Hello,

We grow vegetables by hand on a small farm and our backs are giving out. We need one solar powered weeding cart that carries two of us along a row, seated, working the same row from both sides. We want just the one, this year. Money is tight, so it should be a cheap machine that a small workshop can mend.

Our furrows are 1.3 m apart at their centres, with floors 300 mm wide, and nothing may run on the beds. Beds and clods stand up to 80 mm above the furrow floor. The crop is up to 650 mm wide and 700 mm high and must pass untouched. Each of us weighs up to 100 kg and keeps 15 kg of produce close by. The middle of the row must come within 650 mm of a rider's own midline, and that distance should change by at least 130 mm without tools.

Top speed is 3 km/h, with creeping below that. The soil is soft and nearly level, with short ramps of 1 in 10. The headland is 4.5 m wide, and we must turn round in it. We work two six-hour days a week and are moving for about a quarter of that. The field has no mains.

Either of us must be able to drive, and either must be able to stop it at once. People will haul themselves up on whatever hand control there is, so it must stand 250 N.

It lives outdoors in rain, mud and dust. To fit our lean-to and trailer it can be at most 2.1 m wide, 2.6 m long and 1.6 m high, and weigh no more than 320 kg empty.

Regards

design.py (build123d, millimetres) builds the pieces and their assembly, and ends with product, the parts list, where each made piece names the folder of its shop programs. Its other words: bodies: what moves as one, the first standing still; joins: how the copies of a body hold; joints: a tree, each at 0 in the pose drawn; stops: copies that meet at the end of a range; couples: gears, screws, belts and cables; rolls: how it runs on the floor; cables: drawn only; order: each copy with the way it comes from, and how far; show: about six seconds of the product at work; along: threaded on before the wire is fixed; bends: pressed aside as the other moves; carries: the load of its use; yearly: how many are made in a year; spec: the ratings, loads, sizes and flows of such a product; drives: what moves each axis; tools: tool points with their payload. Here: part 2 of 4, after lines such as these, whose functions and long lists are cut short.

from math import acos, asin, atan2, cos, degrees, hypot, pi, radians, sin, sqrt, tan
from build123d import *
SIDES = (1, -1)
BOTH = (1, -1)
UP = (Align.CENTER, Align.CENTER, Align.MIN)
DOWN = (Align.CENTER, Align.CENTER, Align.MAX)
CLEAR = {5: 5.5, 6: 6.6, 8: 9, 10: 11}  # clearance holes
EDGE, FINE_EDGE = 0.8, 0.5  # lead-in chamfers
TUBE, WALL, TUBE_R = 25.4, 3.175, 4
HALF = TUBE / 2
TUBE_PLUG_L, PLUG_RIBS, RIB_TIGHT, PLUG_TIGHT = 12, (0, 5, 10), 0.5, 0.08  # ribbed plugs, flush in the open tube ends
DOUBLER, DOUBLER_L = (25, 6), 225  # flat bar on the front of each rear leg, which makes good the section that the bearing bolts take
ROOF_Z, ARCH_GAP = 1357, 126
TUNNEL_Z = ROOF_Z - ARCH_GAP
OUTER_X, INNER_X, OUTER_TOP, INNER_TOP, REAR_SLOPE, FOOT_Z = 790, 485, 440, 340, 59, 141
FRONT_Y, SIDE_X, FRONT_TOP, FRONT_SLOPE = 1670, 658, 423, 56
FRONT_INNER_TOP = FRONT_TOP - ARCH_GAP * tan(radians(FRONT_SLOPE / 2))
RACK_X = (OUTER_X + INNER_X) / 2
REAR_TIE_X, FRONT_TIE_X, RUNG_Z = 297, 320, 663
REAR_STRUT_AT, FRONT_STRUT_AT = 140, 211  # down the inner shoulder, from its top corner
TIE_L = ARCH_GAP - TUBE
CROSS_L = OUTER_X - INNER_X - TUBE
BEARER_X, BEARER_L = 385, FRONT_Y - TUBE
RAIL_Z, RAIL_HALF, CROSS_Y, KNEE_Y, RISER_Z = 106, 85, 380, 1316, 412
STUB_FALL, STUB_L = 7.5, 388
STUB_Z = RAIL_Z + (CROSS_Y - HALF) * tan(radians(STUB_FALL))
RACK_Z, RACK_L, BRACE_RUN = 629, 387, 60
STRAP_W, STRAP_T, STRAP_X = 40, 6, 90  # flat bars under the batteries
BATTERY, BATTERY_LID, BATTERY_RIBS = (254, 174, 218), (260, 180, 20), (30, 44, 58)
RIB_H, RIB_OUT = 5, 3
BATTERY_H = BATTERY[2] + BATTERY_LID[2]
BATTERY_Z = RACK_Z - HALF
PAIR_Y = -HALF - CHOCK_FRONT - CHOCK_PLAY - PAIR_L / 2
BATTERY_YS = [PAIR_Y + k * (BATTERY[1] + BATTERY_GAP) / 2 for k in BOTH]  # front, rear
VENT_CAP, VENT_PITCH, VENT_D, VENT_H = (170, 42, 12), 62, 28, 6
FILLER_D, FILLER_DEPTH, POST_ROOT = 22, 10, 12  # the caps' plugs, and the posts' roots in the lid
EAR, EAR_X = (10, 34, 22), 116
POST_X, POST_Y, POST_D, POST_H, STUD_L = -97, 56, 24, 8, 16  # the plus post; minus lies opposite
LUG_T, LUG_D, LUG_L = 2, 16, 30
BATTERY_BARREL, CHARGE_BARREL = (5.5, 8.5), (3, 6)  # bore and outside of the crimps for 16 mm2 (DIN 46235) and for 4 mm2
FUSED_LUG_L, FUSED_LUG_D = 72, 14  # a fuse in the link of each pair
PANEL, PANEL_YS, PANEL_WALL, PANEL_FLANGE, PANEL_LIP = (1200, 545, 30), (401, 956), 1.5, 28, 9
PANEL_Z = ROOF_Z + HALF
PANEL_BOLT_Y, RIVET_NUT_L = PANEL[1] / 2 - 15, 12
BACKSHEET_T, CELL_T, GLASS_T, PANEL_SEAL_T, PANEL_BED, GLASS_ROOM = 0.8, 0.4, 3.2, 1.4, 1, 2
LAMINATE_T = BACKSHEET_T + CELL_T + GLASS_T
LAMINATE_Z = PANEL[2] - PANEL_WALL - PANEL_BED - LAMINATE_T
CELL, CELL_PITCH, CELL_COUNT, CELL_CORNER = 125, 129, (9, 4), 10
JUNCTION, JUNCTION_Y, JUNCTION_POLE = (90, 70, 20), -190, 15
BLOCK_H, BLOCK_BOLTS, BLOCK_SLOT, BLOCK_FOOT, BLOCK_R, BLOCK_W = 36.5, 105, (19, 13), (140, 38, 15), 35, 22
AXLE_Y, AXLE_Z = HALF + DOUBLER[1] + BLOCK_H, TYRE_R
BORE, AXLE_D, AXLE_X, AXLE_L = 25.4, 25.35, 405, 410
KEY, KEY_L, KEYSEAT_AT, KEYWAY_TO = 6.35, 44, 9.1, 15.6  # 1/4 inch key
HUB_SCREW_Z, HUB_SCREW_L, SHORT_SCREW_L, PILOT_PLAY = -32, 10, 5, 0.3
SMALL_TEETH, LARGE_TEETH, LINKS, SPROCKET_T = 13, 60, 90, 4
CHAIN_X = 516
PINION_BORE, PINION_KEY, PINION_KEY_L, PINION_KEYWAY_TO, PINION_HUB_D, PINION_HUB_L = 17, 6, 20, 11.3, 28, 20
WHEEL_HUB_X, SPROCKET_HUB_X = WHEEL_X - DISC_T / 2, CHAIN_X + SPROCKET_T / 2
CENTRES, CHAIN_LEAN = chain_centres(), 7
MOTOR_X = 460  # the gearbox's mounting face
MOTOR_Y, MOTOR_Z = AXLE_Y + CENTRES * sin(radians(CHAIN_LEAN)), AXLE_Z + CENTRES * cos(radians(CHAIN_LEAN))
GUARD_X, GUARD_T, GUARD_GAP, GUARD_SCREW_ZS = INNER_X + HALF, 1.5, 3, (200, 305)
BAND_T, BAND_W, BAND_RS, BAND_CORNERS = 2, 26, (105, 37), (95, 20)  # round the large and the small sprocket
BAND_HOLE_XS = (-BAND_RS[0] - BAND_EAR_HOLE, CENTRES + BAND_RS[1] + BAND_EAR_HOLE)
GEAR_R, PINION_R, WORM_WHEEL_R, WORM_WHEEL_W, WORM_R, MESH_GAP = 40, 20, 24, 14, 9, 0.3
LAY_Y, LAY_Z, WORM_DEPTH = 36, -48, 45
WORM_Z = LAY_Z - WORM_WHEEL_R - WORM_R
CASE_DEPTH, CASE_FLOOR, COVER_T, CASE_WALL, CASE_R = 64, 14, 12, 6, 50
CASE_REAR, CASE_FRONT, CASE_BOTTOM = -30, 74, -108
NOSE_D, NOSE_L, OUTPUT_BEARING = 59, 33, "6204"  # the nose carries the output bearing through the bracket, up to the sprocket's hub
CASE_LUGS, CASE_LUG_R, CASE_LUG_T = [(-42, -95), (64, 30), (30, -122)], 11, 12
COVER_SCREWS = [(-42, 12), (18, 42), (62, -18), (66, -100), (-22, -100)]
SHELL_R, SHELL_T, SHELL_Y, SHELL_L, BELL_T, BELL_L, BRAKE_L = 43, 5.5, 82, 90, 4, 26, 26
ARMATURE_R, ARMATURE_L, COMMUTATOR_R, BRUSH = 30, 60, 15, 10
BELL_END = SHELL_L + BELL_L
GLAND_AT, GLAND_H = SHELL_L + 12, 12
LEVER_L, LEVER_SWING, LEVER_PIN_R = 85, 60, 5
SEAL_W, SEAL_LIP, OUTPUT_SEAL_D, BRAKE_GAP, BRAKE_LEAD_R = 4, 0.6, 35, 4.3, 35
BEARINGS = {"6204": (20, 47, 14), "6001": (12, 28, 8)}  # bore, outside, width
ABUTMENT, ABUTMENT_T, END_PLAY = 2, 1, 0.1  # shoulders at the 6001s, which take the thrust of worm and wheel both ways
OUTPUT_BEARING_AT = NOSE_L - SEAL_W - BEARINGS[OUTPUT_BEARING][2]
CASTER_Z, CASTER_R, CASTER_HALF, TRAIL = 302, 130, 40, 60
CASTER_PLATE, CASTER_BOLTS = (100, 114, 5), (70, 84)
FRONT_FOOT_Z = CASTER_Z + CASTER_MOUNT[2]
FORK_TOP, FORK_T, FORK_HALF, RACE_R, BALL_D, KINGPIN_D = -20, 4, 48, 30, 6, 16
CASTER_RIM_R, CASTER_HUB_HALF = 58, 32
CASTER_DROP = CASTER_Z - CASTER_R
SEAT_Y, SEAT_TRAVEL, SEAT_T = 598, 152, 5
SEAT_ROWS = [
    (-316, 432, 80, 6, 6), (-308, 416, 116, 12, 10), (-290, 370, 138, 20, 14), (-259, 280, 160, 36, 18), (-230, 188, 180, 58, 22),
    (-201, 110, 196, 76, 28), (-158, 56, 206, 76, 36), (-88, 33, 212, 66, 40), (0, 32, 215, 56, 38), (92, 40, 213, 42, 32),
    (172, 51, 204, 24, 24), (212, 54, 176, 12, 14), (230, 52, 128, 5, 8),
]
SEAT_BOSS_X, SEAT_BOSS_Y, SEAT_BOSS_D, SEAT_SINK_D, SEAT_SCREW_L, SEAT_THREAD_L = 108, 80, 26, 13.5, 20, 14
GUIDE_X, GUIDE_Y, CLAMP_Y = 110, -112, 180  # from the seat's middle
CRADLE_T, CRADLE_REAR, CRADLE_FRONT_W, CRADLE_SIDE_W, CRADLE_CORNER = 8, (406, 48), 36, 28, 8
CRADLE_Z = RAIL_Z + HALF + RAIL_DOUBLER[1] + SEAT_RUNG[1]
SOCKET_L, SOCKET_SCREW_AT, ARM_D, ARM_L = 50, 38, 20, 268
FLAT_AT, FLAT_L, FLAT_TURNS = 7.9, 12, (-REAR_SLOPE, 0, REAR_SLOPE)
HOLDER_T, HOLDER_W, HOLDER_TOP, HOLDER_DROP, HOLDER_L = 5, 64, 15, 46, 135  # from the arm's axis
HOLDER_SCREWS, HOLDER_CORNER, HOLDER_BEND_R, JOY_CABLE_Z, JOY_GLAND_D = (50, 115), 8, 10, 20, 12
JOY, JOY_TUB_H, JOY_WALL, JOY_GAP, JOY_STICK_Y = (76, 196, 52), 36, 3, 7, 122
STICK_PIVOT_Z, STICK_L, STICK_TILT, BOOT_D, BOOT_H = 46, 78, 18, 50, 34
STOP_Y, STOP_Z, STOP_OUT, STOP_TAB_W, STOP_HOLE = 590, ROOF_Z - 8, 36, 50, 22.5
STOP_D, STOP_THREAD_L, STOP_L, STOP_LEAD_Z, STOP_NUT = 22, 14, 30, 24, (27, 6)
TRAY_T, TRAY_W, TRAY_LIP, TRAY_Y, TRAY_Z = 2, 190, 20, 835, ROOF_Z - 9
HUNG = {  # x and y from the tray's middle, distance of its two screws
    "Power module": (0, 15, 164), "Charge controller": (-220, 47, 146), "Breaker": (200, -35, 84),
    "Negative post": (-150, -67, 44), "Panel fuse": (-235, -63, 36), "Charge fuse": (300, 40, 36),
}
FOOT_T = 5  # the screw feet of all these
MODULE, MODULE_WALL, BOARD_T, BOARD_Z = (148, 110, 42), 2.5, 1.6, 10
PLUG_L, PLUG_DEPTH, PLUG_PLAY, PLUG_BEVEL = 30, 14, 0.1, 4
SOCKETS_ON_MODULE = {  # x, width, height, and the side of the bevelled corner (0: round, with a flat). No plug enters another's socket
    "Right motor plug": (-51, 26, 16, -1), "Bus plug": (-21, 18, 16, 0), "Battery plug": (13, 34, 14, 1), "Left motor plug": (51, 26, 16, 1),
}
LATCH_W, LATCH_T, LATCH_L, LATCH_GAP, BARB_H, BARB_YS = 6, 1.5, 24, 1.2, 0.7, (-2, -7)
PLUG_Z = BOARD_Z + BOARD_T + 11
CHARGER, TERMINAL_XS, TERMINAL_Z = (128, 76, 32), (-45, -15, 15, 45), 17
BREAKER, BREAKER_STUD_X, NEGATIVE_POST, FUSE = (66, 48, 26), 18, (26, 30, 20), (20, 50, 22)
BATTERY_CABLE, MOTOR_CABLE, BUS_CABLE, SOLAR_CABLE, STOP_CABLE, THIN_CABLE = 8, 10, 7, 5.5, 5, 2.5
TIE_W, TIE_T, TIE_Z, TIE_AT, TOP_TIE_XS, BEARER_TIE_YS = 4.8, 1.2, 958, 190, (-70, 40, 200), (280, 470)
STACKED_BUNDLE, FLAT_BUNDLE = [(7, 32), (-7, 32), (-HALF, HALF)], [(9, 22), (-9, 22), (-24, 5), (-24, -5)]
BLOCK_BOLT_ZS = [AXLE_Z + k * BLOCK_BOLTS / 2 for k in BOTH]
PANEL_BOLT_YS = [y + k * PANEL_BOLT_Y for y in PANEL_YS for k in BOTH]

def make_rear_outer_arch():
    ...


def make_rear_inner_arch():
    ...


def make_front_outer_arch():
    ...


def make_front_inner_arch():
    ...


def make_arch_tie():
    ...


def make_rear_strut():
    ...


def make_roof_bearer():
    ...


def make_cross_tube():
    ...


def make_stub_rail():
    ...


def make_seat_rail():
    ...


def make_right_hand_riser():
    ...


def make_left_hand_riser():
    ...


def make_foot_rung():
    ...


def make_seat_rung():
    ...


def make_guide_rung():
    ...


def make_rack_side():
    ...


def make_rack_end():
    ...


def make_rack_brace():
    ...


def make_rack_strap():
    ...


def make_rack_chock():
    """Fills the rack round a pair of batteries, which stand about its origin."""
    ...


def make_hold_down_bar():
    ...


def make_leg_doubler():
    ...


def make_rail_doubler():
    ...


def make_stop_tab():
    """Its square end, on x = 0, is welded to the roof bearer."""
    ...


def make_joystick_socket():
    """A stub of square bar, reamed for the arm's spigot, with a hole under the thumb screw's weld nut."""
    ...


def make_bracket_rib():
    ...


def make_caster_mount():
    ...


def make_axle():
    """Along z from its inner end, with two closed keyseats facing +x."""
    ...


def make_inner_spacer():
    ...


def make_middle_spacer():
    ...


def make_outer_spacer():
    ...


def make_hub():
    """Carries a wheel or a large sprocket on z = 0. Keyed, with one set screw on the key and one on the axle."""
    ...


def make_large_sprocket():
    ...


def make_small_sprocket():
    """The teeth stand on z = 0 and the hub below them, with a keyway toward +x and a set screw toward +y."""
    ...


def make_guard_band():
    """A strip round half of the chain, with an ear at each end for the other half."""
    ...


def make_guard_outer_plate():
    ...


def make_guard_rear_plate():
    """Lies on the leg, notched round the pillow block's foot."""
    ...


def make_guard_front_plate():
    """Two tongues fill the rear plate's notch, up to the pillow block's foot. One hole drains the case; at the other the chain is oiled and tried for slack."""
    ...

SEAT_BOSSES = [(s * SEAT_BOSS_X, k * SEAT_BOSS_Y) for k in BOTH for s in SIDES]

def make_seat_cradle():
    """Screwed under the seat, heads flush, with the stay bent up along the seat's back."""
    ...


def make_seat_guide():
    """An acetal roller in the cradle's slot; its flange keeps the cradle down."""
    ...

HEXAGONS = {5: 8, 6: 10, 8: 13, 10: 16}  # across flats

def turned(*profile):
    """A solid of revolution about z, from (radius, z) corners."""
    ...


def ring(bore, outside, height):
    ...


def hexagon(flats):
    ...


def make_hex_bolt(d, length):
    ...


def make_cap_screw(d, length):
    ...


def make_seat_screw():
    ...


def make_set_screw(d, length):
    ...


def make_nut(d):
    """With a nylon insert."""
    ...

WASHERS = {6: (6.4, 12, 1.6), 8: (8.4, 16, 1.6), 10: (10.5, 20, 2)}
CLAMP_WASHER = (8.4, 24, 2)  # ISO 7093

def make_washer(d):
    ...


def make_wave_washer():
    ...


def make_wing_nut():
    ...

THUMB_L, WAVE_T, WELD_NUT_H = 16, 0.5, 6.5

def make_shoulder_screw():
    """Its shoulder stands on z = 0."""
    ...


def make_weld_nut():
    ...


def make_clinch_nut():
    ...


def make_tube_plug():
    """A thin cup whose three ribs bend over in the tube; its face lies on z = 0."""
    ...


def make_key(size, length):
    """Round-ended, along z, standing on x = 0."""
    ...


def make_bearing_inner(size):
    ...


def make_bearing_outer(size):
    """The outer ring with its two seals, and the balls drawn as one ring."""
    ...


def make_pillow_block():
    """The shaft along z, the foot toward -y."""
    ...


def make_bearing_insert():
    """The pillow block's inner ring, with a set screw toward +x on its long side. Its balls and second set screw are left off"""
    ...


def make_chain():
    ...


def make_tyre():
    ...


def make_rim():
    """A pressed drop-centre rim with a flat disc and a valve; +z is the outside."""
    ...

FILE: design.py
def make_caster_plate():
    """The top plate with its ball race and kingpin."""
    under = -CASTER_PLATE[2]
    with BuildPart() as piece:
        with BuildSketch():
            RectangleRounded(*CASTER_PLATE[:2], 10)
            with GridLocations(*CASTER_BOLTS, 2, 2):
                Circle(CLEAR[8] / 2, mode=Mode.SUBTRACT)
        extrude(amount=under)
        add(turned((0, under), (RACE_R + 8, under), (RACE_R + 5, FORK_TOP + BALL_D), (KINGPIN_D / 2, FORK_TOP + BALL_D), (KINGPIN_D / 2, FORK_TOP - FORK_T - 0.1),
                   (RACE_R - 8, FORK_TOP - FORK_T - 0.1), (RACE_R - 8, FORK_TOP - 2 * FORK_T), (0, FORK_TOP - 2 * FORK_T)))
        with PolarLocations(RACE_R, 24), Locations((0, 0, FORK_TOP + BALL_D / 2 + 0.05)):
            Sphere(BALL_D / 2)
    return piece.part


def make_caster_fork():
    legs = [(RACE_R + 6, FORK_TOP), (FORK_HALF + FORK_T, -55), (FORK_HALF + FORK_T, -CASTER_Z), (FORK_HALF, -CASTER_Z), (FORK_HALF, -56), (RACE_R + 3, FORK_TOP - FORK_T)]
    with BuildPart() as piece:
        with BuildSketch(Plane.XZ):
            Polygon(*legs, *[(-x, z) for x, z in reversed(legs)], align=None)
        extrude(amount=CASTER_R, both=True)
        with BuildSketch(Plane.YZ):
            with Locations((0, FORK_TOP)):
                Rectangle(2 * RACE_R + 16, 2 * FORK_T)
            with Locations((-TRAIL, -CASTER_DROP)):
                Circle(18)
            make_hull()
            with Locations((-TRAIL, -CASTER_DROP)):
                Circle(BEARINGS["6001"][0] / 2, mode=Mode.SUBTRACT)
        extrude(amount=CASTER_R, both=True, mode=Mode.INTERSECT)
        Hole(KINGPIN_D / 2 + 0.05)
    return piece.part


def make_caster_axle():
    """The axle bolt with its nut and two spacers."""
    with BuildPart() as piece:
        Cylinder(BEARINGS["6001"][0] / 2, 2 * (FORK_HALF + FORK_T))
        for way in (Plane.XY, Plane.XY.reverse()):
            extrude(way.offset(FORK_HALF + FORK_T) * hexagon(18), 9)
            with Locations(way.offset(CASTER_HUB_HALF)):
                Cylinder(8, FORK_HALF - CASTER_HUB_HALF, align=UP)
    return piece.part


def make_caster_hub():
    _, seat, width = BEARINGS["6001"]
    half = [(seat / 2 - 2, CASTER_HUB_HALF - width), (seat / 2, CASTER_HUB_HALF - width), (seat / 2, CASTER_HUB_HALF), (seat / 2 + 2, CASTER_HUB_HALF), (seat / 2 + 2, 2),
            (CASTER_RIM_R - 2, 2), (CASTER_RIM_R - 2, 32), (CASTER_RIM_R + 8, 32), (CASTER_RIM_R + 8, 30), (CASTER_RIM_R, 30)]
    return turned(*half, *[(r, -z) for r, z in reversed(half)])


def make_caster_tyre():
    with BuildPart() as piece:
        with BuildSketch(Plane.XZ):
            with Locations((CASTER_R - 32, 0)):
                RectangleRounded(64, 2 * CASTER_HALF, 26)
            with Locations((CASTER_RIM_R, 0)):
                Rectangle(30, 60, align=(Align.MIN, Align.CENTER))
            with Locations((CASTER_R - 34, 0)):
                RectangleRounded(54, 2 * CASTER_HALF - 12, 21, mode=Mode.SUBTRACT)
            with Locations((CASTER_R, 0)), GridLocations(0, 12, 1, 3):
                Rectangle(5, 3, mode=Mode.SUBTRACT)
            with Locations((CASTER_RIM_R, 0)):
                Rectangle(30, 40, align=(Align.MIN, Align.CENTER), mode=Mode.SUBTRACT)
        revolve(axis=Axis.Z)
    return piece.part


# ---------------------------------------------------------------- the gearmotor, with its output along +x

WORM_AXIS = Plane(origin=(-WORM_DEPTH, 0, WORM_Z), x_dir=(0, 0, 1), z_dir=(0, 1, 0))


def case_outline(inset):
    """Round the output gear and the lay shaft, and down to the worm."""
    reach, corner = CASE_R - inset, 14 - inset
    with BuildSketch() as outline:
        with BuildLine():
            FilletPolyline((-reach, reach), (-reach, -40), (CASE_REAR + inset, -62), (CASE_REAR + inset, CASE_BOTTOM + inset), (CASE_FRONT - inset, CASE_BOTTOM + inset),
                           (CASE_FRONT - inset, -20), (reach * 0.72, reach), radius=[reach - 8, corner, corner, corner, corner, corner, reach - 8], close=True)
        make_face()
    return outline.sketch


def make_right_gearbox():
    _, seat, width = BEARINGS[OUTPUT_BEARING]
    _, small_seat, small_width = BEARINGS["6001"]
    with BuildPart() as piece:
        extrude(Plane.YZ * case_outline(0), -CASE_DEPTH)
        with BuildSketch(Plane.YZ):
            for y, z in CASE_LUGS:
                with Locations((y, z)):
                    Circle(CASE_LUG_R)
                    Rectangle(3 * CASE_LUG_R, 2 * CASE_LUG_R, rotation=degrees(atan2(LAY_Z - z, LAY_Y / 2 - y)), align=(Align.MIN, Align.CENTER))
                    Circle(CLEAR[8] / 2, mode=Mode.SUBTRACT)
        extrude(amount=-CASE_LUG_T)
        with Locations(Plane.YZ):
            Cylinder(NOSE_D / 2, NOSE_L, align=UP)
        chamfer(piece.edges().group_by(Axis.X)[-1], 2)
        with Locations(WORM_AXIS.offset(CASE_FRONT)):
            Cylinder(SHELL_R, SHELL_Y - CASE_FRONT, align=UP)
        extrude(Plane.YZ.offset(-CASE_FLOOR) * case_outline(CASE_WALL), CASE_FLOOR - CASE_DEPTH, mode=Mode.SUBTRACT)
        with Locations(WORM_AXIS.offset(CASE_REAR + 2)):
            Cylinder(small_seat / 2 + 4, 2 * small_width, align=UP)
        with Locations(Plane.YZ.offset(-CASE_FLOOR)):
            Cylinder(seat / 2, CASE_FLOOR + OUTPUT_BEARING_AT + width, align=UP, mode=Mode.SUBTRACT)
            Cylinder(OUTPUT_SEAL_D / 2, CASE_FLOOR + NOSE_L, align=UP, mode=Mode.SUBTRACT)
            with Locations((LAY_Y, LAY_Z)):
                Cylinder(small_seat / 2, small_width + END_PLAY, align=UP, mode=Mode.SUBTRACT)
                Cylinder(small_seat / 2 - ABUTMENT, small_width + ABUTMENT_T, align=UP, mode=Mode.SUBTRACT)
        with Locations(WORM_AXIS.offset(CASE_REAR + small_width + ABUTMENT_T)):
            Cylinder(small_seat / 2, SHELL_Y - CASE_REAR, align=UP, mode=Mode.SUBTRACT)
            Cylinder(small_seat / 2 - ABUTMENT, ABUTMENT_T, align=DOWN, mode=Mode.SUBTRACT)
    return piece.part


def make_left_gearbox():
    return mirror(make_right_gearbox(), Plane.YZ)


def make_right_gearbox_cover():
    _, seat, width = BEARINGS["6001"]
    outside = Plane.YZ.offset(-CASE_DEPTH - COVER_T / 2)
    with BuildPart() as piece:
        extrude(Plane.YZ.offset(-CASE_DEPTH) * case_outline(0), -COVER_T / 2)
        with BuildSketch(outside):
            with Locations((0, 0), (LAY_Y, LAY_Z)):
                Circle(seat / 2 + 6)
            with Locations((LAY_Y / 2, WORM_Z - 8)):
                Rectangle(70, 30)
                with GridLocations(22, 0, 3, 1):
                    RectangleRounded(16, 22, 3, mode=Mode.SUBTRACT)
        extrude(amount=-COVER_T / 2)
        for y, z in COVER_SCREWS:
            extrude(outside * Pos(y, z) * hexagon(8), -4)
        with Locations(Plane.YZ.offset(-CASE_DEPTH)), Locations((0, 0), (LAY_Y, LAY_Z)):
            Cylinder(seat / 2, width + END_PLAY, align=DOWN, mode=Mode.SUBTRACT)
            Cylinder(seat / 2 - ABUTMENT, width + ABUTMENT_T, align=DOWN, mode=Mode.SUBTRACT)
        with Locations(Plane.YZ.offset(-CASE_DEPTH - COVER_T)):
            Cylinder(LEVER_PIN_R, 8, align=DOWN)
    return piece.part


def make_left_gearbox_cover():
    return mirror(make_right_gearbox_cover(), Plane.YZ)


def make_freewheel_lever():
    """The dog clutch that it works on the output gear is left out"""
    with BuildPart() as piece:
        with BuildSketch():
            Circle(16)
            with Locations((LEVER_L / 2, 0)):
                SlotOverall(LEVER_L, 12)
            Circle(LEVER_PIN_R + 0.05, mode=Mode.SUBTRACT)
        extrude(amount=7)
    return piece.part


def make_output_shaft():
    """With its spur gear, and a shoulder for the sprocket; z = 0 is the gearbox's mounting face. The teeth in the gearbox are left off"""
    stub, shaft, journal = PINION_BORE / 2, BEARINGS[OUTPUT_BEARING][0] / 2, BEARINGS["6001"][0] / 2
    tip, gear, end = CHAIN_X + SPROCKET_T / 2 - MOTOR_X, -CASE_FLOOR - 2, -CASE_DEPTH - BEARINGS["6001"][2]
    shoulder_z = tip - SPROCKET_T - PINION_HUB_L
    with BuildPart() as piece:
        add(turned((0, tip), (stub - EDGE, tip), (stub, tip - EDGE), (stub, shoulder_z), (shaft, shoulder_z), (shaft, OUTPUT_BEARING_AT), (shaft + 2.5, OUTPUT_BEARING_AT),
                   (shaft + 2.5, gear), (GEAR_R - MESH_GAP, gear), (GEAR_R - MESH_GAP, gear - 14), (stub, gear - 14), (stub, -CASE_DEPTH), (journal, -CASE_DEPTH), (journal, end), (0, end)))
        with Locations(PINION_KEY_AT):
            add(make_key(PINION_KEY, PINION_KEY_L), mode=Mode.SUBTRACT)
    return piece.part


PINION_KEY_AT = Pos(PINION_KEYWAY_TO - 0.3 - PINION_KEY, 0, CHAIN_X - MOTOR_X - PINION_HUB_L / 2)


def make_lay_shaft():
    """With its spur pinion."""
    journal, width = BEARINGS["6001"][0] / 2, BEARINGS["6001"][2]
    top, gear, end = width - CASE_FLOOR, -CASE_FLOOR - 1, -CASE_DEPTH - width
    return turned((0, top), (journal, top), (journal, -CASE_FLOOR), (journal + 2, -CASE_FLOOR), (journal + 2, gear), (PINION_R - MESH_GAP, gear), (PINION_R - MESH_GAP, gear - 16),
                  (journal + 2, gear - 16), (journal + 2, -CASE_DEPTH), (journal, -CASE_DEPTH), (journal, end), (0, end))


def make_worm_wheel():
    return ring(BEARINGS["6001"][0] + 4, 2 * (WORM_WHEEL_R - MESH_GAP), WORM_WHEEL_W)


def make_oil_seal(shaft, seat):
    """Its lip presses on the shaft."""
    lip = shaft / 2 - SEAL_LIP
    return turned((lip, 0), (seat / 2, 0), (seat / 2, SEAL_W), (shaft / 2 + 2, SEAL_W), (lip, SEAL_W / 2))


def make_armature():
    """Worm, wound stack, commutator and brake disc on one shaft; z = 0 is the motor shell's face."""
    shaft, stack, worm = BEARINGS["6001"][0] / 2, (SHELL_L - ARMATURE_L) / 2, LAY_Y - SHELL_Y
    width, collar = BEARINGS["6001"][2], shaft + ABUTMENT
    tail, rear, disc = CASE_REAR + width + ABUTMENT_T - SHELL_Y, BELL_END - ABUTMENT_T - width - END_PLAY, BELL_END + 1
    return turned((0, tail), (shaft, tail), (shaft, tail + width), (collar, tail + width), (collar, worm - 16),
                  (WORM_R - MESH_GAP, worm - 16), (WORM_R - MESH_GAP, worm + 16), (shaft, worm + 16), (shaft, stack - 11),
                  (ARMATURE_R - 6, stack - 11), (ARMATURE_R - 3, stack), (ARMATURE_R, stack), (ARMATURE_R, stack + ARMATURE_L), (ARMATURE_R - 3, stack + ARMATURE_L),
                  (ARMATURE_R - 6, stack + ARMATURE_L + 11), (COMMUTATOR_R, stack + ARMATURE_L + 11), (COMMUTATOR_R, BELL_END - 11), (collar, BELL_END - 11),
                  (collar, rear), (shaft, rear), (shaft, disc), (ARMATURE_R, disc), (ARMATURE_R, disc + 3), (0, disc + 3))


def make_motor_shell():
    """The steel stator tube with its two magnets of ferrite Y30."""
    with BuildPart() as piece:
        with BuildSketch(Plane.XY.offset((SHELL_L - ARMATURE_L) / 2)):
            Circle(SHELL_R - SHELL_T)
            Circle(ARMATURE_R + 0.6, mode=Mode.SUBTRACT)
            Rectangle(2 * SHELL_R, 22, mode=Mode.SUBTRACT)
        extrude(amount=ARMATURE_L)
        add(ring(2 * (SHELL_R - SHELL_T), 2 * SHELL_R, SHELL_L))
    return piece.part


BRUSH_AT = SHELL_L + BRUSH / 2 + 2


def make_end_bell():
    """Holds the brushes and the rear bearing; the cable leaves by a gland toward +x."""
    _, seat, width = BEARINGS["6001"]
    lip, floor = seat / 2 - ABUTMENT, BELL_END - ABUTMENT_T
    with BuildPart() as piece:
        add(turned((SHELL_R - BELL_T, SHELL_L), (SHELL_R, SHELL_L), (SHELL_R, BELL_END), (lip, BELL_END), (lip, floor), (seat / 2, floor),
                   (seat / 2, floor - width), (SHELL_R - BELL_T, floor - width)))
        with Locations(Plane(origin=(SHELL_R - 2, 0, GLAND_AT), z_dir=(1, 0, 0))):
            Cylinder(MOTOR_CABLE / 2 + 3, GLAND_H + 2, align=UP)
            Cylinder(MOTOR_CABLE / 2 + 0.2, 3 * GLAND_H, mode=Mode.SUBTRACT)
        with Locations((0, 0, BRUSH_AT)):
            with GridLocations(0, SHELL_R + COMMUTATOR_R, 1, 2):
                Box(BRUSH + 4, SHELL_R - COMMUTATOR_R - 6, BRUSH + 4)
            Box(BRUSH, 2 * (SHELL_R - BELL_T), BRUSH, mode=Mode.SUBTRACT)
        with Locations((BRAKE_LEAD_R, 0, 0)):
            Hole(THIN_CABLE)  # for the brake's lead
    return piece.part


def make_brush():
    with BuildPart() as piece:
        Box(BRUSH, SHELL_R - BELL_T, BRUSH, align=(Align.CENTER, Align.MIN, Align.CENTER))
        Hole(COMMUTATOR_R + 0.05)
    return piece.part


def make_brake():
    """Pressure plate, springs and coil, on three pillars round the disc."""
    with BuildPart() as piece:
        with Locations((0, 0, BRAKE_GAP)):
            add(turned((8, 0), (SHELL_R - 4, 0), (SHELL_R - 4, 3), (SHELL_R - 8, 3), (SHELL_R - 8, BRAKE_L - 9), (8, BRAKE_L - 9)))
        with PolarLocations(ARMATURE_R + 4.5, 3, start_angle=60):
            Cylinder(3, 5, align=UP)
    return piece.part


def make_brake_cover():
    with BuildPart() as piece:
        Cylinder(SHELL_R, BRAKE_L, align=UP)
        fillet(piece.edges().group_by(Axis.Z)[-1], 6)
        Cylinder(SHELL_R - 2.5, BRAKE_L - 3, align=UP, mode=Mode.SUBTRACT)
    return piece.part


# ---------------------------------------------------------------- seats, batteries and panels


def seat_section(k):
    """The shell across row k, square to the line of the back and pan."""
    y, z, half, dish, rim = SEAT_ROWS[k]
    before, after = SEAT_ROWS[max(k - 1, 0)], SEAT_ROWS[min(k + 1, len(SEAT_ROWS) - 1)]
    plane = Plane(origin=(0, y, z), x_dir=(1, 0, 0), z_dir=(0, before[0] - after[0], before[1] - after[1]))
    top = [(0.45 * half, 0.1 * dish), (0.75 * half, 0.55 * dish), (half - 18, dish), (half - 5, dish - 0.4 * rim), (half, dish - rim)]
    under = [(0.45 * half + 1, 0.1 * dish - SEAT_T), (0.75 * half + 2, 0.55 * dish - SEAT_T), (half - 19, dish - SEAT_T), (half - 9, dish - 0.4 * rim - 3), (half - 4, dish - rim - 2)]
    with BuildSketch(plane) as section:
        with BuildLine():
            for points, middle in ((top, (0, 0)), (under, (0, -SEAT_T))):
                Spline(*[(-x, h) for x, h in reversed(points)], middle, *points)
            for s in SIDES:
                Line((s * top[-1][0], top[-1][1]), (s * under[-1][0], under[-1][1]))
        make_face()
    return section.sketch


def make_seat():
    """A moulded shell with a turned-down rim, on four bosses. Their brass M6 inserts are drawn as holes"""
    shell = loft([seat_section(k) for k in range(len(SEAT_ROWS))])
    with BuildPart() as bosses:
        with Locations(*SEAT_BOSSES):
            Cylinder(SEAT_BOSS_D / 2, 100, align=UP)
            Cylinder(3, SEAT_THREAD_L, align=UP, mode=Mode.SUBTRACT)
        add(Pos(0, 0, SEAT_T / 2) * shell, mode=Mode.SUBTRACT)
    with BuildPart() as piece:
        add([shell, *bosses.solids().sort_by(Axis.Z)[:4]])
    return piece.part


def post_root():
    """A neck and a square foot: the lid is moulded round them, and takes the nut's torque."""
    with BuildPart() as root:
        Cylinder(POST_D / 4, POST_ROOT, align=DOWN)
        with Locations((0, 0, -POST_ROOT)):
            Box(POST_D - 4, POST_D - 4, POST_ROOT / 2, align=UP)
    return root.part


def make_battery():
    root = post_root()
    with BuildPart() as piece:
        with BuildSketch():
            RectangleRounded(*BATTERY[:2], 5)
        extrude(amount=BATTERY[2])
        with BuildSketch(*[Plane.XY.offset(z) for z in BATTERY_RIBS]):
            RectangleRounded(BATTERY[0] + 2 * RIB_OUT, BATTERY[1] + 2 * RIB_OUT, 7)
        extrude(amount=RIB_H)
        with BuildSketch(Plane.XY.offset(BATTERY[2])):
            RectangleRounded(*BATTERY_LID[:2], 6)
        extrude(amount=BATTERY_LID[2])
        fillet(piece.edges().group_by(Axis.Z)[-1], 3)
        with Locations((0, 0, BATTERY_H)):
            with GridLocations(VENT_PITCH, 0, 3, 1):
                Cylinder(VENT_D / 2, VENT_H, align=UP)
                Cylinder(FILLER_D / 2, 2 * FILLER_DEPTH, mode=Mode.SUBTRACT)
            with Locations(*[(k * POST_X, k * POST_Y) for k in BOTH]):
                add(root, mode=Mode.SUBTRACT)
        with BuildSketch(*[Plane.YZ.offset(s * EAR_X) for s in SIDES]):
            with Locations((0, BATTERY_H + EAR[2] / 2)):
                Trapezoid(EAR[1], EAR[2], 70)
                Circle(5, mode=Mode.SUBTRACT)
        extrude(amount=EAR[0] / 2, both=True)
    return piece.part


def make_vent_cap():
    """One bar that closes all three cells."""
    with BuildPart() as piece:
        with BuildSketch():
            RectangleRounded(*VENT_CAP[:2], 12)
        extrude(amount=VENT_CAP[2])
        fillet(piece.edges().group_by(Axis.Z)[-1], 3)
        with GridLocations(VENT_PITCH, 0, 3, 1):
            Cylinder((FILLER_D + PLUG_TIGHT) / 2, FILLER_DEPTH, align=DOWN)
            Cylinder(FILLER_D / 2 - 2, FILLER_DEPTH, align=DOWN, mode=Mode.SUBTRACT)
    return piece.part


def make_terminal():
    """A pad with an M8 stud."""
    return turned((0, 0), (POST_D / 2, 0), (POST_D / 2 - 1, POST_H), (4, POST_H), (4, POST_H + STUD_L), (0, POST_H + STUD_L))


def make_battery_terminal():
    pad, root = make_terminal(), post_root()
    with BuildPart() as piece:
        add([pad, root])
    return piece.part


def barrel_z(barrel):
    return barrel[1] / 2 + 0.2


def make_lug(barrel, length=LUG_L):
    """A ring lug, crimped on the bare strands; the cable leaves toward +x."""
    bore, outside = barrel
    with BuildPart() as piece:
        with BuildSketch():
            Circle(LUG_D / 2)
            Rectangle(LUG_L / 2, outside - 1, align=(Align.MIN, Align.CENTER))
            Circle(WASHERS[8][0] / 2, mode=Mode.SUBTRACT)
        extrude(amount=LUG_T)
        with Locations(Plane(origin=(length, 0, barrel_z(barrel)), z_dir=(1, 0, 0))):
            Cylinder(outside / 2, length - 13, align=DOWN)
            Cylinder(bore / 2, 14, align=DOWN, mode=Mode.SUBTRACT)
    return piece.part


def make_fused_lug():
    """With the fuse's moulded body between ring and barrel."""
    lug = make_lug(BATTERY_BARREL, FUSED_LUG_L)
    with BuildPart() as piece:
        add(lug)
        with Locations(Plane(origin=(FUSED_LUG_L / 2, 0, barrel_z(BATTERY_BARREL)), z_dir=(1, 0, 0))):
            Cylinder(FUSED_LUG_D / 2, FUSED_LUG_L / 2)
    return piece.part


def make_terminal_cap():
    """A rubber cap on the nut of a stud under the roof, with a brim over the lugs' rings"""
    with BuildPart() as piece:
        Cylinder(9.5, STUD_L + 1, align=UP)
        fillet(piece.edges().group_by(Axis.Z)[-1], 2)
        Cylinder(POST_D / 2, 1.5, align=UP)
        extrude(hexagon(HEXAGONS[8] - 0.3), STUD_L - 1, mode=Mode.SUBTRACT)
    return piece.part


PANEL_BOLTS = [(s * BEARER_X, k * PANEL_BOLT_Y) for s in SIDES for k in BOTH]


def panel_slab(inset, low, high):
    with BuildPart() as slab:
        with Locations((0, 0, low)):
            Box(PANEL[0] - 2 * inset, PANEL[1] - 2 * inset, high - low, align=UP)
    return slab.part


def make_panel_frame():
    """An aluminium section all round: a groove for the laminate, and a flange below with four M6 rivet nuts."""
    groove = LAMINATE_Z - PANEL_BED
    with BuildPart() as piece:
        Box(*PANEL, align=UP)
        for room in ((PANEL_FLANGE, 0, PANEL_WALL), (PANEL_WALL, PANEL_WALL, groove - PANEL_WALL), (PANEL_LIP, PANEL_WALL, PANEL[2]), (PANEL_WALL, groove, PANEL[2] - PANEL_WALL)):
            add(panel_slab(*room), mode=Mode.SUBTRACT)
        with Locations(*PANEL_BOLTS):
            Cylinder(5, RIVET_NUT_L, align=UP)
            Cylinder(3, RIVET_NUT_L, align=UP, mode=Mode.SUBTRACT)
    return piece.part


def make_panel_seal():
    """A rubber channel round the laminate's edge, squeezed in the frame's groove."""
    with BuildPart() as piece:
        add(panel_slab(PANEL_WALL, -PANEL_SEAL_T, LAMINATE_T + PANEL_SEAL_T))
        add(panel_slab(PANEL_WALL + GLASS_ROOM, 0, LAMINATE_T), mode=Mode.SUBTRACT)
        add(panel_slab(PANEL_LIP, -PANEL[2], PANEL[2]), mode=Mode.SUBTRACT)
    return piece.part


def make_panel_sheet(thickness):
    """The backsheet or the glass."""
    return panel_slab(PANEL_WALL + GLASS_ROOM, 0, thickness)


def make_cell_string():
    """The cells, in series on their ribbons."""
    with BuildSketch() as cell:
        Rectangle(CELL, CELL)
        chamfer(cell.vertices(), CELL_CORNER)
    with BuildPart() as piece:
        with BuildSketch():
            with GridLocations(CELL_PITCH, CELL_PITCH, *CELL_COUNT):
                add(cell.sketch)
            with GridLocations(0, CELL_PITCH, 1, CELL_COUNT[1]):
                Rectangle(CELL_PITCH * (CELL_COUNT[0] - 1), 4)
            with Locations((CELL_PITCH * (CELL_COUNT[0] - 1) / 2, 0)):
                Rectangle(4, CELL_PITCH * (CELL_COUNT[1] - 1))
        extrude(amount=CELL_T)
    return piece.part


def make_junction_box():
    """Hangs under the backsheet, with two glands toward +y."""
    with BuildPart() as piece:
        with BuildSketch():
            RectangleRounded(*JUNCTION[:2], 6)
        extrude(amount=-JUNCTION[2])
        with Locations(*[Plane(origin=(k * JUNCTION_POLE, JUNCTION[1] / 2, -JUNCTION[2] / 2), z_dir=(0, 1, 0)) for k in BOTH]):
            Cylinder(7, 10, align=UP)
            Cylinder(SOLAR_CABLE / 2 + 0.1, 10, align=UP, mode=Mode.SUBTRACT)
    return piece.part


# ---------------------------------------------------------------- the joystick unit, from the rear edge of its underside


def joystick_outline(inset):
    with BuildSketch() as outline:
        with Locations((0, JOY[1] / 2)):
            RectangleRounded(JOY[0] - 2 * inset, JOY[1] - 2 * inset, 24 - inset)
    return outline.sketch


JOY_SCREW_YS = [y - HOLDER_T - JOY_GAP for y in HOLDER_SCREWS]
JOY_BOARD_Z, JOY_HEADER_Y = 14, 18


def make_joystick_case():
    with BuildPart() as piece:
        extrude(joystick_outline(0), JOY_TUB_H)
        fillet(piece.edges().group_by(Axis.Z)[0], 5)
        extrude(Pos(0, 0, JOY_WALL) * joystick_outline(JOY_WALL), JOY_TUB_H, mode=Mode.SUBTRACT)
        with Locations(*[(0, y) for y in JOY_SCREW_YS]):
            Cylinder(6, JOY_BOARD_Z, align=UP)
            Cylinder(2.5, JOY_BOARD_Z - 2, align=UP, mode=Mode.SUBTRACT)
        with Locations(Plane(origin=(0, 0, JOY_CABLE_Z), z_dir=(0, -1, 0))):
            Cylinder(JOY_GLAND_D / 2, JOY_GAP + HOLDER_T + 6, align=UP)
            Cylinder(BUS_CABLE / 2 + 0.2, 2 * (JOY_GAP + HOLDER_T + 6), mode=Mode.SUBTRACT)
    return piece.part


def make_joystick_lid():
    """With the gimbal's socket, the speed knob, the power key and the battery gauge."""
    with BuildPart() as piece:
        extrude(Pos(0, 0, JOY_TUB_H) * joystick_outline(0), JOY[2] - JOY_TUB_H)
        fillet(piece.edges().group_by(Axis.Z)[-1], 8)
        extrude(Pos(0, 0, JOY_TUB_H) * joystick_outline(JOY_WALL + 1), JOY[2] - JOY_TUB_H - JOY_WALL - 1, mode=Mode.SUBTRACT)
        with Locations((0, JOY_STICK_Y, JOY[2])):
            Cylinder(16, 20, align=DOWN)
            Cylinder(7, 6, align=DOWN, mode=Mode.SUBTRACT)
        with Locations((0, JOY_STICK_Y, STICK_PIVOT_Z)):
            Sphere(9.1, mode=Mode.SUBTRACT)
        with Locations((0, 0, JOY[2])):
            with Locations((15, 66)):
                Cylinder(9, 10, align=UP)
            with Locations((-15, 66)):
                Cylinder(6, 3, align=UP)
            with Locations((0, 34)):
                Box(40, 10, 1.5, align=UP)
    return piece.part


def make_joystick_board():
    """With the stick's Hall sensors, the processor and the cable's header."""
    with BuildPart() as piece:
        extrude(joystick_outline(JOY_WALL + 3), BOARD_T)
        with Locations((0, 0, BOARD_T)):
            for y, size in ((JOY_STICK_Y, (26, 26, 8)), (70, (12, 12, 2)), (JOY_HEADER_Y + 4, (20, 8, 9))):
                with Locations((0, y)):
                    Box(*size, align=UP)
    return piece.part


def make_stick():
    """From its pivot, with the knob."""
    with BuildPart() as piece:
        Sphere(9)
        Cylinder(3, STICK_L - 20, align=UP)
        add(turned((0, STICK_L - 32), (6, STICK_L - 32), (11, STICK_L - 14), (9, STICK_L - 3), (5, STICK_L), (0, STICK_L)))
    return piece.part


def make_boot():
    folds = [(BOOT_D / 2, 0), (BOOT_D / 2 - 2, 8), (BOOT_D / 2 - 8, 11), (BOOT_D / 2 - 7, 19), (BOOT_D / 2 - 14, 23), (BOOT_D / 2 - 14, 29), (4.6, BOOT_H)]
    return turned(*folds, *[(r - 1.5, max(z - 0.8, 0)) for r, z in reversed(folds)])


# ---------------------------------------------------------------- the electrics under the roof, from their mounting faces


def make_stop_button():
    """A latching mushroom button, head down, with its sealed contact in the barrel; the lead leaves toward -x."""
    barrel = STOP_D / 2
    with BuildPart() as piece:
        add(turned((0, -30), (12, -29), (20, -24), (20, -18), (10, -16), (10, -10), (15, -10), (15, 0), (barrel, 0), (barrel, STOP_THREAD_L),
                   (barrel - 1, STOP_THREAD_L), (barrel - 1, STOP_L), (0, STOP_L)))
        with Locations(Plane(origin=(0, 0, STOP_LEAD_Z), z_dir=(-1, 0, 0))):
            Cylinder(STOP_CABLE / 2 + 0.2, barrel, align=UP, mode=Mode.SUBTRACT)
    return piece.part


def make_stop_nut():
    with BuildPart() as piece:
        extrude(hexagon(STOP_NUT[0]), STOP_NUT[1])
        Hole(STOP_D / 2)
    return piece.part


def screw_feet(name, width):
    span = HUNG[name][2]
    with BuildSketch() as feet:
        RectangleRounded(span + 14, width, 5)
        with GridLocations(span, 0, 2, 1):
            Circle(CLEAR[5] / 2, mode=Mode.SUBTRACT)
    return feet.sketch


def heat_sink(name, size):
    """A unit's aluminium base, with four posts for its board."""
    with BuildPart() as piece:
        extrude(screw_feet(name, size[1]), FOOT_T)
        with GridLocations(size[0] - 24, size[1] - 24, 2, 2):
            Cylinder(4, BOARD_Z, align=UP)
    return piece.part


def unit_cover(size, window):
    """An open-bottomed cover with a window in its rear wall."""
    with BuildPart() as piece:
        with BuildSketch(Plane.XY.offset(FOOT_T)):
            RectangleRounded(*size[:2], 5)
        extrude(amount=size[2] - FOOT_T)
        fillet(piece.edges().group_by(Axis.Z)[-1], 3)
        Box(size[0] - 2 * MODULE_WALL, size[1] - 2 * MODULE_WALL, size[2] - MODULE_WALL, align=UP, mode=Mode.SUBTRACT)
        with Locations((0, -size[1] / 2, BOARD_Z + BOARD_T)):
            Box(*window, align=UP, mode=Mode.SUBTRACT)
    return piece.part


SOCKET_STRIP, TERMINAL_STRIP = (134, 20, 22), (112, 16, 13)


def make_power_module():
    return heat_sink("Power module", MODULE)


def make_power_module_cover():
    return unit_cover(MODULE, SOCKET_STRIP)


def make_power_board():
    """Two H-bridges with their shunts, four capacitors, the main relay, two brake drivers and the processor."""
    with BuildPart() as piece:
        Box(MODULE[0] - 8, MODULE[1] - 8, BOARD_T, align=UP)
        with Locations((0, 0, BOARD_T)):
            with Locations((0, 40)), GridLocations(16, 0, 8, 1):
                Box(10, 15, 4.5, align=UP)
            with Locations((0, 16)), GridLocations(76, 0, 2, 1):
                with GridLocations(21, 0, 2, 1):
                    Cylinder(9, 25, align=UP)
            with Locations((0, 14)):
                Box(26, 26, 24, align=UP)
            with Locations((0, -18)):
                Box(14, 14, 1.6, align=UP)
                with GridLocations(100, 0, 2, 1):
                    Box(15, 6, 2, align=UP)
                with GridLocations(56, 0, 2, 1):
                    Box(6.5, 9, 2.3, align=UP)
    return piece.part


def plug_section(name, play=0):
    _, width, height, side = SOCKETS_ON_MODULE[name]
    with BuildSketch() as section:
        if side:
            Rectangle(width + 2 * play, height + 2 * play)
            chamfer(section.vertices().sort_by_distance((side * width, height, 0))[0], PLUG_BEVEL)
        else:
            Circle(width / 2 + play)
            with Locations((0, height / 2 + play)):
                Rectangle(width, width, align=(Align.CENTER, Align.MIN), mode=Mode.SUBTRACT)
    return section.sketch


def make_socket_strip():
    """Four coded sockets, their mouths on y = 0, each with a pocket for its plug's barb."""
    with BuildPart() as piece:
        Box(*SOCKET_STRIP, align=(Align.CENTER, Align.MIN, Align.CENTER))
        for name, (x, _, height, _) in SOCKETS_ON_MODULE.items():
            extrude(Plane.XZ * Pos(x, 0) * plug_section(name, PLUG_PLAY), -PLUG_DEPTH, mode=Mode.SUBTRACT)
            with Locations((x, PLUG_DEPTH, height / 2)):
                Box(LATCH_W + 1, PLUG_PLAY - BARB_YS[1], 2 * (BARB_H + 0.3), align=(Align.CENTER, Align.MAX, Align.CENTER), mode=Mode.SUBTRACT)
    return piece.part


def make_plug(name):
    """Its nose on y = 0. The latch is a tongue in its top, pressed down outside the socket to let go. Its contacts are left out"""
    top, behind = SOCKETS_ON_MODULE[name][2] / 2, (Align.CENTER, Align.MAX, Align.MAX)
    with BuildPart() as piece:
        extrude(Plane.XZ * plug_section(name), PLUG_L)
        with Locations((0, 0, top)):
            Box(LATCH_W + 2 * LATCH_GAP, LATCH_L, LATCH_T + LATCH_GAP, align=behind, mode=Mode.SUBTRACT)
            Box(LATCH_W, LATCH_L, LATCH_T, align=behind)
        with BuildSketch(Plane.YZ):
            Polygon((BARB_YS[0], top), (BARB_YS[1], top + BARB_H), (BARB_YS[1], top), align=None)
        extrude(amount=LATCH_W / 2, both=True)
    return piece.part


def make_charge_controller():
    return heat_sink("Charge controller", CHARGER)


def make_charge_controller_cover():
    return unit_cover(CHARGER, TERMINAL_STRIP)


def make_charge_board():
    """Two series switches, a capacitor, the processor and four screw terminals."""
    with BuildPart() as piece:
        Box(CHARGER[0] - 8, CHARGER[1] - 8, BOARD_T, align=UP)
        with Locations((0, 0, BOARD_T)):
            with Locations((30, 18)), GridLocations(18, 0, 2, 1):
                Box(10, 15, 4.5, align=UP)
            with Locations((-36, 14)):
                Cylinder(8, 15, align=UP)
            with Locations((-6, 12)):
                Box(10, 10, 1.6, align=UP)
            with Locations((0, -CHARGER[1] / 2)):
                Box(*TERMINAL_STRIP, align=(Align.CENTER, Align.MIN, Align.MIN))
        with Locations(*[Plane(origin=(x, -CHARGER[1] / 2, TERMINAL_Z - BOARD_Z), z_dir=(0, 1, 0)) for x in TERMINAL_XS]):
            Cylinder(SOLAR_CABLE / 2 + 0.2, 8, align=UP, mode=Mode.SUBTRACT)
    return piece.part


def footed_block(name, size):
    with BuildPart() as piece:
        extrude(screw_feet(name, min(size[1], 24)), FOOT_T)
        with BuildSketch():
            RectangleRounded(*size[:2], 4)
        extrude(amount=size[2])
    return piece.part

def make_breaker():
    with BuildPart() as piece:
        add(footed_block("Breaker", BREAKER))
        with Locations((0, BREAKER[1] / 2 - 6, BREAKER[2])):
            Box(30, 6, 8, align=UP)  # its trip lever
    return piece.part


def make_negative_post():
    return footed_block("Negative post", NEGATIVE_POST)


def make_fuse_holder():
    with BuildPart() as piece:
        add(footed_block("Panel fuse", FUSE))
        with Locations(*[Plane(origin=(0, k * FUSE[1] / 2, TERMINAL_Z - 2), z_dir=(0, k, 0)) for k in BOTH]):
            Cylinder(SOLAR_CABLE / 2 + 0.2, 8, align=DOWN, mode=Mode.SUBTRACT)
    return piece.part


def make_cable_tie(bundle):
    """Drawn tight round the tube and the corners of its bundle; x points out of the arch, y forward."""
    with BuildSketch() as inside:
        Polygon((-HALF, -HALF), (HALF, -HALF), (HALF, HALF), *bundle, align=None)
        fillet(inside.vertices(), TUBE_R)
    with BuildPart() as piece:
        extrude(offset(inside.sketch, TIE_T, mode=Mode.PRIVATE) - inside.sketch, TIE_W / 2, both=True)
    return piece.part


# ---------------------------------------------------------------- where things sit

X, Y, Z = Vector(1, 0, 0), Vector(0, 1, 0), Vector(0, 0, 1)
CHAIN_WAY = Vector(0, sin(radians(CHAIN_LEAN)), cos(radians(CHAIN_LEAN)))
STUB_WAY = Vector(0, cos(radians(STUB_FALL)), -sin(radians(STUB_FALL)))
OVER, SIDEWAYS, FORWARD = Rot(0, 180, 0), Rot(0, 90, 0), Rot(-90, 0, 0)  # turn +z to -z, +x and +y
ON_TRAY = Pos(0, TRAY_Y, TRAY_Z)
LEG_XS = [s * x for s in SIDES for x in (OUTER_X, INNER_X)]
RAIL_XS = [s * (SIDE_X + k * RAIL_HALF) for s in SIDES for k in BOTH]


def lying(origin, x_way, z_way=Z):
    return Plane(origin=origin, x_dir=x_way, z_dir=z_way).location


def shoulder(s, top_x, slope, down, y, out):
    """A point down an inner arch's shoulder and out from its centre line, and the outward way there."""
    way = Vector(s * sin(radians(slope)), 0, cos(radians(slope)))
    return Vector(s * (top_x + down * cos(radians(slope))), y, TUNNEL_Z - down * sin(radians(slope))) + way * out, way


def on_axle(x, s):
    return lying((x, AXLE_Y, AXLE_Z), CHAIN_WAY, s * X)


def in_gearbox(s, x, y=0, z=0):
    return lying((s * (MOTOR_X + x), MOTOR_Y + y, MOTOR_Z + z), CHAIN_WAY, s * X)


def on_worm(s, along):
    return lying((s * (MOTOR_X - WORM_DEPTH), MOTOR_Y + SHELL_Y + along, MOTOR_Z + WORM_Z), Z, Y)


def on_caster(s):
    return Pos(s * SIDE_X, FRONT_Y, CASTER_Z)


def on_caster_axle(s):
    return on_caster(s) * Pos(0, -TRAIL, -CASTER_DROP) * SIDEWAYS


def in_guard(s, out):
    """So far out from the inner leg, with y to the rear on both sides."""
    return lying((s * (GUARD_X + out), AXLE_Y, AXLE_Z), CHAIN_WAY, X)


def hung(name):
    return ON_TRAY * Pos(*HUNG[name][:2]) * OVER


TIES = [
    *[lying((s * x, y, TUNNEL_Z + HALF), Z, Y) for x, y in ((REAR_TIE_X, 0), (FRONT_TIE_X, FRONT_Y)) for s in SIDES],
    *[lying(*shoulder(s, FRONT_INNER_TOP, FRONT_SLOPE, FRONT_STRUT_AT, FRONT_Y, HALF), Y) for s in SIDES],
    *[Pos(s * SIDE_X - TIE_L / 2, FRONT_Y, z) for z in (RUNG_Z, FRONT_FOOT_Z + HALF) for s in SIDES],
]
TUBE_ENDS = [  # the tube, its open end and the way out of it
    *[(f"Rack end-{n}", Vector(s * RACK_X + k * (CROSS_L / 2 + TUBE), -RACK_L - TUBE, RACK_Z), k * X) for k in BOTH for n, s in enumerate(SIDES, 1)],
    *[(f"Stub rail-{n}", Vector(x, HALF, STUB_Z) + STUB_WAY * STUB_L, STUB_WAY) for n, x in enumerate(LEG_XS, 1)],
    *[("Rear outer arch-1" if abs(x) == OUTER_X else "Rear inner arch-1", Vector(x, 0, FOOT_Z), -Z) for x in LEG_XS],
]
SOCKETS = [*[shoulder(s, INNER_TOP, REAR_SLOPE, REAR_STRUT_AT - TUBE, -HALF, TUBE) for s in SIDES], (Vector(0, -HALF, TUNNEL_Z + TUBE), Z)]
ARM_AT, SOCKET_WAY = SOCKETS[1]  # the joystick is plugged in on the left
THUMB_AT = ARM_AT + Y * SOCKET_SCREW_AT + SOCKET_WAY * (FLAT_AT + THUMB_L)
HOLDER_AT = ARM_AT + (0, ARM_L, -HOLDER_DROP - HOLDER_T)
JOY_AT = HOLDER_AT + (0, HOLDER_T + JOY_GAP, HOLDER_T)
STICK_AT = JOY_AT + (0, JOY_STICK_Y, STICK_PIVOT_Z)

HUBS = [on_axle(s * x, s * k) for s in SIDES for x, k in ((WHEEL_HUB_X, 1), (SPROCKET_HUB_X, -1))]
HUB_SCREWS = [hub * place for hub in HUBS for place in (Pos(KEYSEAT_AT + KEY + HUB_SCREW_L, 0, HUB_SCREW_Z) * SIDEWAYS, Pos(0, AXLE_D / 2 + HUB_SCREW_L, HUB_SCREW_Z) * FORWARD)]
INSERTS = [on_axle(s * x, s * k) for s in SIDES for x, k in ((OUTER_X, 1), (INNER_X, -1))]
BLOCK_SEATS = [Pos(x, HALF + DOUBLER[1] + BLOCK_FOOT[2], z) * FORWARD for x in LEG_XS for z in BLOCK_BOLT_ZS]
LEG_SEATS = [Pos(x, -HALF, z) * FORWARD * OVER for x in LEG_XS for z in BLOCK_BOLT_ZS]
MOTOR_BOLTS = [in_gearbox(s, 0, y, z) for s in SIDES for y, z in CASE_LUGS]
PINIONS = [in_gearbox(s, CHAIN_X - SPROCKET_T / 2 - MOTOR_X) for s in SIDES]
GUARD_HALVES = (Rot(0, 0, 0), Rot(180, 0, 0))  # rear, front
GUARD_SEATS = [lying((s * GUARD_X, 0, z), Z, s * X) for s in SIDES for z in GUARD_SCREW_ZS]
EAR_SEATS = [in_guard(s, GUARD_T + BAND_W / 2) * Pos(x, 0) * FORWARD for s in SIDES for x in BAND_HOLE_XS]
SMALL_W = BEARINGS["6001"][2]
GEARBOX_BEARINGS = [  # on each side: the output's tail, two on the lay shaft, three on the armature
    place for s in SIDES for place in (
        in_gearbox(s, -CASE_DEPTH - SMALL_W), in_gearbox(s, -CASE_FLOOR, LAY_Y, LAY_Z), in_gearbox(s, -CASE_DEPTH - SMALL_W, LAY_Y, LAY_Z),
        on_worm(s, CASE_REAR + SMALL_W + ABUTMENT_T - SHELL_Y), on_worm(s, -SMALL_W - SEAL_W - 2), on_worm(s, BELL_END - ABUTMENT_T - SMALL_W))
]
CASTER_SEATS = [on_caster(s) * Pos(i * CASTER_BOLTS[0] / 2, k * CASTER_BOLTS[1] / 2) for s in SIDES for i in BOTH for k in BOTH]
CASTER_BEARINGS = [on_caster_axle(s) * Pos(0, 0, z) for s in SIDES for z in (-CASTER_HUB_HALF, CASTER_HUB_HALF - SMALL_W)]
CRADLES = [Pos(s * SIDE_X, SEAT_Y, CRADLE_Z) for s in SIDES]
SEAT_GUIDES = [cradle * Pos(k * GUIDE_X, GUIDE_Y) for cradle in CRADLES for k in BOTH]
SEAT_CLAMPS = [cradle * Pos(0, CLAMP_Y, CRADLE_T) for cradle in CRADLES]
BATTERIES = [Pos(s * RACK_X, y, BATTERY_Z) for s in SIDES for y in BATTERY_YS]
HOLD_DOWN_SEATS = [Pos(s * RACK_X + k * STRAP_X, PAIR_Y, BATTERY_Z - STRAP_T) * OVER for s in SIDES for k in BOTH]
STOP_TABS = [lying((s * (BEARER_X + HALF), STOP_Y, STOP_Z), s * X) for s in SIDES]
PANELS = [Pos(0, y, PANEL_Z) * Rot(0, 0, turn) for y, turn in zip(PANEL_YS, (0, 180))]
PANEL_SEATS = [Pos(s * BEARER_X, y, ROOF_Z - HALF) * OVER for s in SIDES for y in PANEL_BOLT_YS]
SOCKET_MOUTH = hung("Power module") * Pos(0, -MODULE[1] / 2, PLUG_Z)
PLUGS = {name: SOCKET_MOUTH * Pos(x, PLUG_DEPTH) for name, (x, *_) in SOCKETS_ON_MODULE.items()}

# Terminals: plus and minus of each battery, the breaker's two, the negative post. With each, the headings of its lugs
TERMINALS = [
    *[battery * Pos(k * POST_X, k * POST_Y, BATTERY_H) for battery in BATTERIES for k in BOTH],
    *[hung("Breaker") * Pos(-k * BREAKER_STUD_X, 0, BREAKER[2]) for k in BOTH],
    hung("Negative post") * Pos(0, 0, NEGATIVE_POST[2]),
]
HEADINGS = [[90], [180], [0], [90], [20], [180], [0], [45], [270, 180], [315], [300, 210, 55]]
LUGS = [terminal * Pos(0, 0, POST_H + k * LUG_T) * Rot(0, 0, turn) for terminal, turns in zip(TERMINALS, HEADINGS) for k, turn in enumerate(turns)]
FUSED, CHARGING = (2, 6), (10, 14)  # the lugs that hold a fuse, and those of the charge leads
TERMINAL_NUTS = [terminal * Pos(0, 0, POST_H + len(turns) * LUG_T) for terminal, turns in zip(TERMINALS, HEADINGS)]

if __name__ == "__main__":
    arch_tie, rear_strut, roof_bearer, cross_tube, stub_rail, seat_rail = make_arch_tie(), make_rear_strut(), make_roof_bearer(), make_cross_tube(), make_stub_rail(), make_seat_rail()
    risers, foot_rung, seat_rung, socket = {1: make_right_hand_riser(), -1: make_left_hand_riser()}, make_foot_rung(), make_seat_rung(), make_joystick_socket()
    rack_side, rack_end, rack_brace, rack_strap, caster_mount = make_rack_side(), make_rack_end(), make_rack_brace(), make_rack_strap(), make_caster_mount()
    axle, hub, key, tyre, rim, block, insert = make_axle(), make_hub(), make_key(KEY, KEY_L), make_tyre(), make_rim(), make_pillow_block(), make_bearing_insert()
    large_sprocket, small_sprocket, chain, doubler = make_large_sprocket(), make_small_sprocket(), make_chain(), make_leg_doubler()
    inner_spacer, middle_spacer, outer_spacer = make_inner_spacer(), make_middle_spacer(), make_outer_spacer()
    rack_chock, hold_down_bar, stop_tab, stop_button, stop_nut = make_rack_chock(), make_hold_down_bar(), make_stop_tab(), make_stop_button(), make_stop_nut()
    band, outer_plate, rear_plate, front_plate = make_guard_band(), make_guard_outer_plate(), make_guard_rear_plate(), make_guard_front_plate()
    output_shaft, lay_shaft, worm_wheel, armature, motor_key = make_output_shaft(), make_lay_shaft(), make_worm_wheel(), make_armature(), make_key(PINION_KEY, PINION_KEY_L)
    shell, end_bell, brush, brake, brake_cover, lever = make_motor_shell(), make_end_bell(), make_brush(), make_brake(), make_brake_cover(), make_freewheel_lever()
    outer, inner = ({size: make(size) for size in BEARINGS} for make in (make_bearing_outer, make_bearing_inner))
    output_seal, input_seal = make_oil_seal(BEARINGS[OUTPUT_BEARING][0], OUTPUT_SEAL_D), make_oil_seal(*BEARINGS["6001"][:2])
    caster_plate, caster_fork, caster_axle, caster_hub, caster_tyre = make_caster_plate(), make_caster_fork(), make_caster_axle(), make_caster_hub(), make_caster_tyre()
    seat, seat_cradle, seat_screw, wing_nut = make_seat(), make_seat_cradle(), make_seat_screw(), make_wing_nut()
    guide_rung, seat_guide, shoulder_screw = make_guide_rung(), make_seat_guide(), make_shoulder_screw()
    battery, vent_cap, battery_terminal = make_battery(), make_vent_cap(), make_battery_terminal()
    terminal, terminal_cap, fuse_holder = make_terminal(), make_terminal_cap(), make_fuse_holder()
    lug, charge_lug, fused_lug = make_lug(BATTERY_BARREL), make_lug(CHARGE_BARREL), make_fused_lug()
    panel_frame, backsheet, cells, glass, junction_box = make_panel_frame(), make_panel_sheet(BACKSHEET_T), make_cell_string(), make_panel_sheet(GLASS_T), make_junction_box()
    stacked_tie, flat_tie = make_cable_tie(STACKED_BUNDLE), make_cable_tie(FLAT_BUNDLE)
    washer, nut = {d: make_washer(d) for d in WASHERS}, {d: make_nut(d) for d in (5, 8, 10)}
    wave_washer, clamp_washer, weld_nut, clinch_nut = make_wave_washer(), ring(*CLAMP_WASHER), make_weld_nut(), make_clinch_nut()
    block_bolt, hub_bolt, caster_bolt, panel_bolt = make_hex_bolt(10, 65), make_hex_bolt(10, 16), make_hex_bolt(8, 25), make_hex_bolt(6, 35)
    clamp_bolt, hold_down_bolt = make_hex_bolt(8, 35), make_hex_bolt(6, 80)
    motor_bolt, tray_screw, holder_screw, guard_screw, ear_screw = make_cap_screw(8, 30), make_cap_screw(5, 10), make_cap_screw(5, 16), make_cap_screw(5, 30), make_cap_screw(5, 12)
    hub_screw, insert_screw, pinion_screw = make_set_screw(6, HUB_SCREW_L), make_set_screw(6, SHORT_SCREW_L), make_set_screw(5, SHORT_SCREW_L)
    tube_plug, panel_seal, bracket_rib, rail_doubler = make_tube_plug(), make_panel_seal(), make_bracket_rib(), make_rail_doubler()

    assembly = Compound(children=[
        Pos(0, 0, 0) * make_rear_outer_arch(),  # Rear outer arch-1
        Pos(0, 0, 0) * make_rear_inner_arch(),  # Rear inner arch-1
        Pos(0, FRONT_Y, 0) * make_front_outer_arch(),  # Front outer arch-1
        Pos(0, FRONT_Y, 0) * make_front_inner_arch(),  # Front inner arch-1
        *[place * arch_tie for place in TIES],  # Arch tie
        *[lying(*shoulder(s, INNER_TOP, REAR_SLOPE, REAR_STRUT_AT, 0, HALF), Y) * rear_strut for s in SIDES],  # Rear strut
        *[lying((s * BEARER_X, HALF, ROOF_Z), Y) * roof_bearer for s in SIDES],  # Roof bearer
        *[Pos(s * RACK_X - CROSS_L / 2, y, z) * cross_tube for y, z in ((0, RACK_Z), (CROSS_Y, RAIL_Z)) for s in SIDES],  # Cross tube
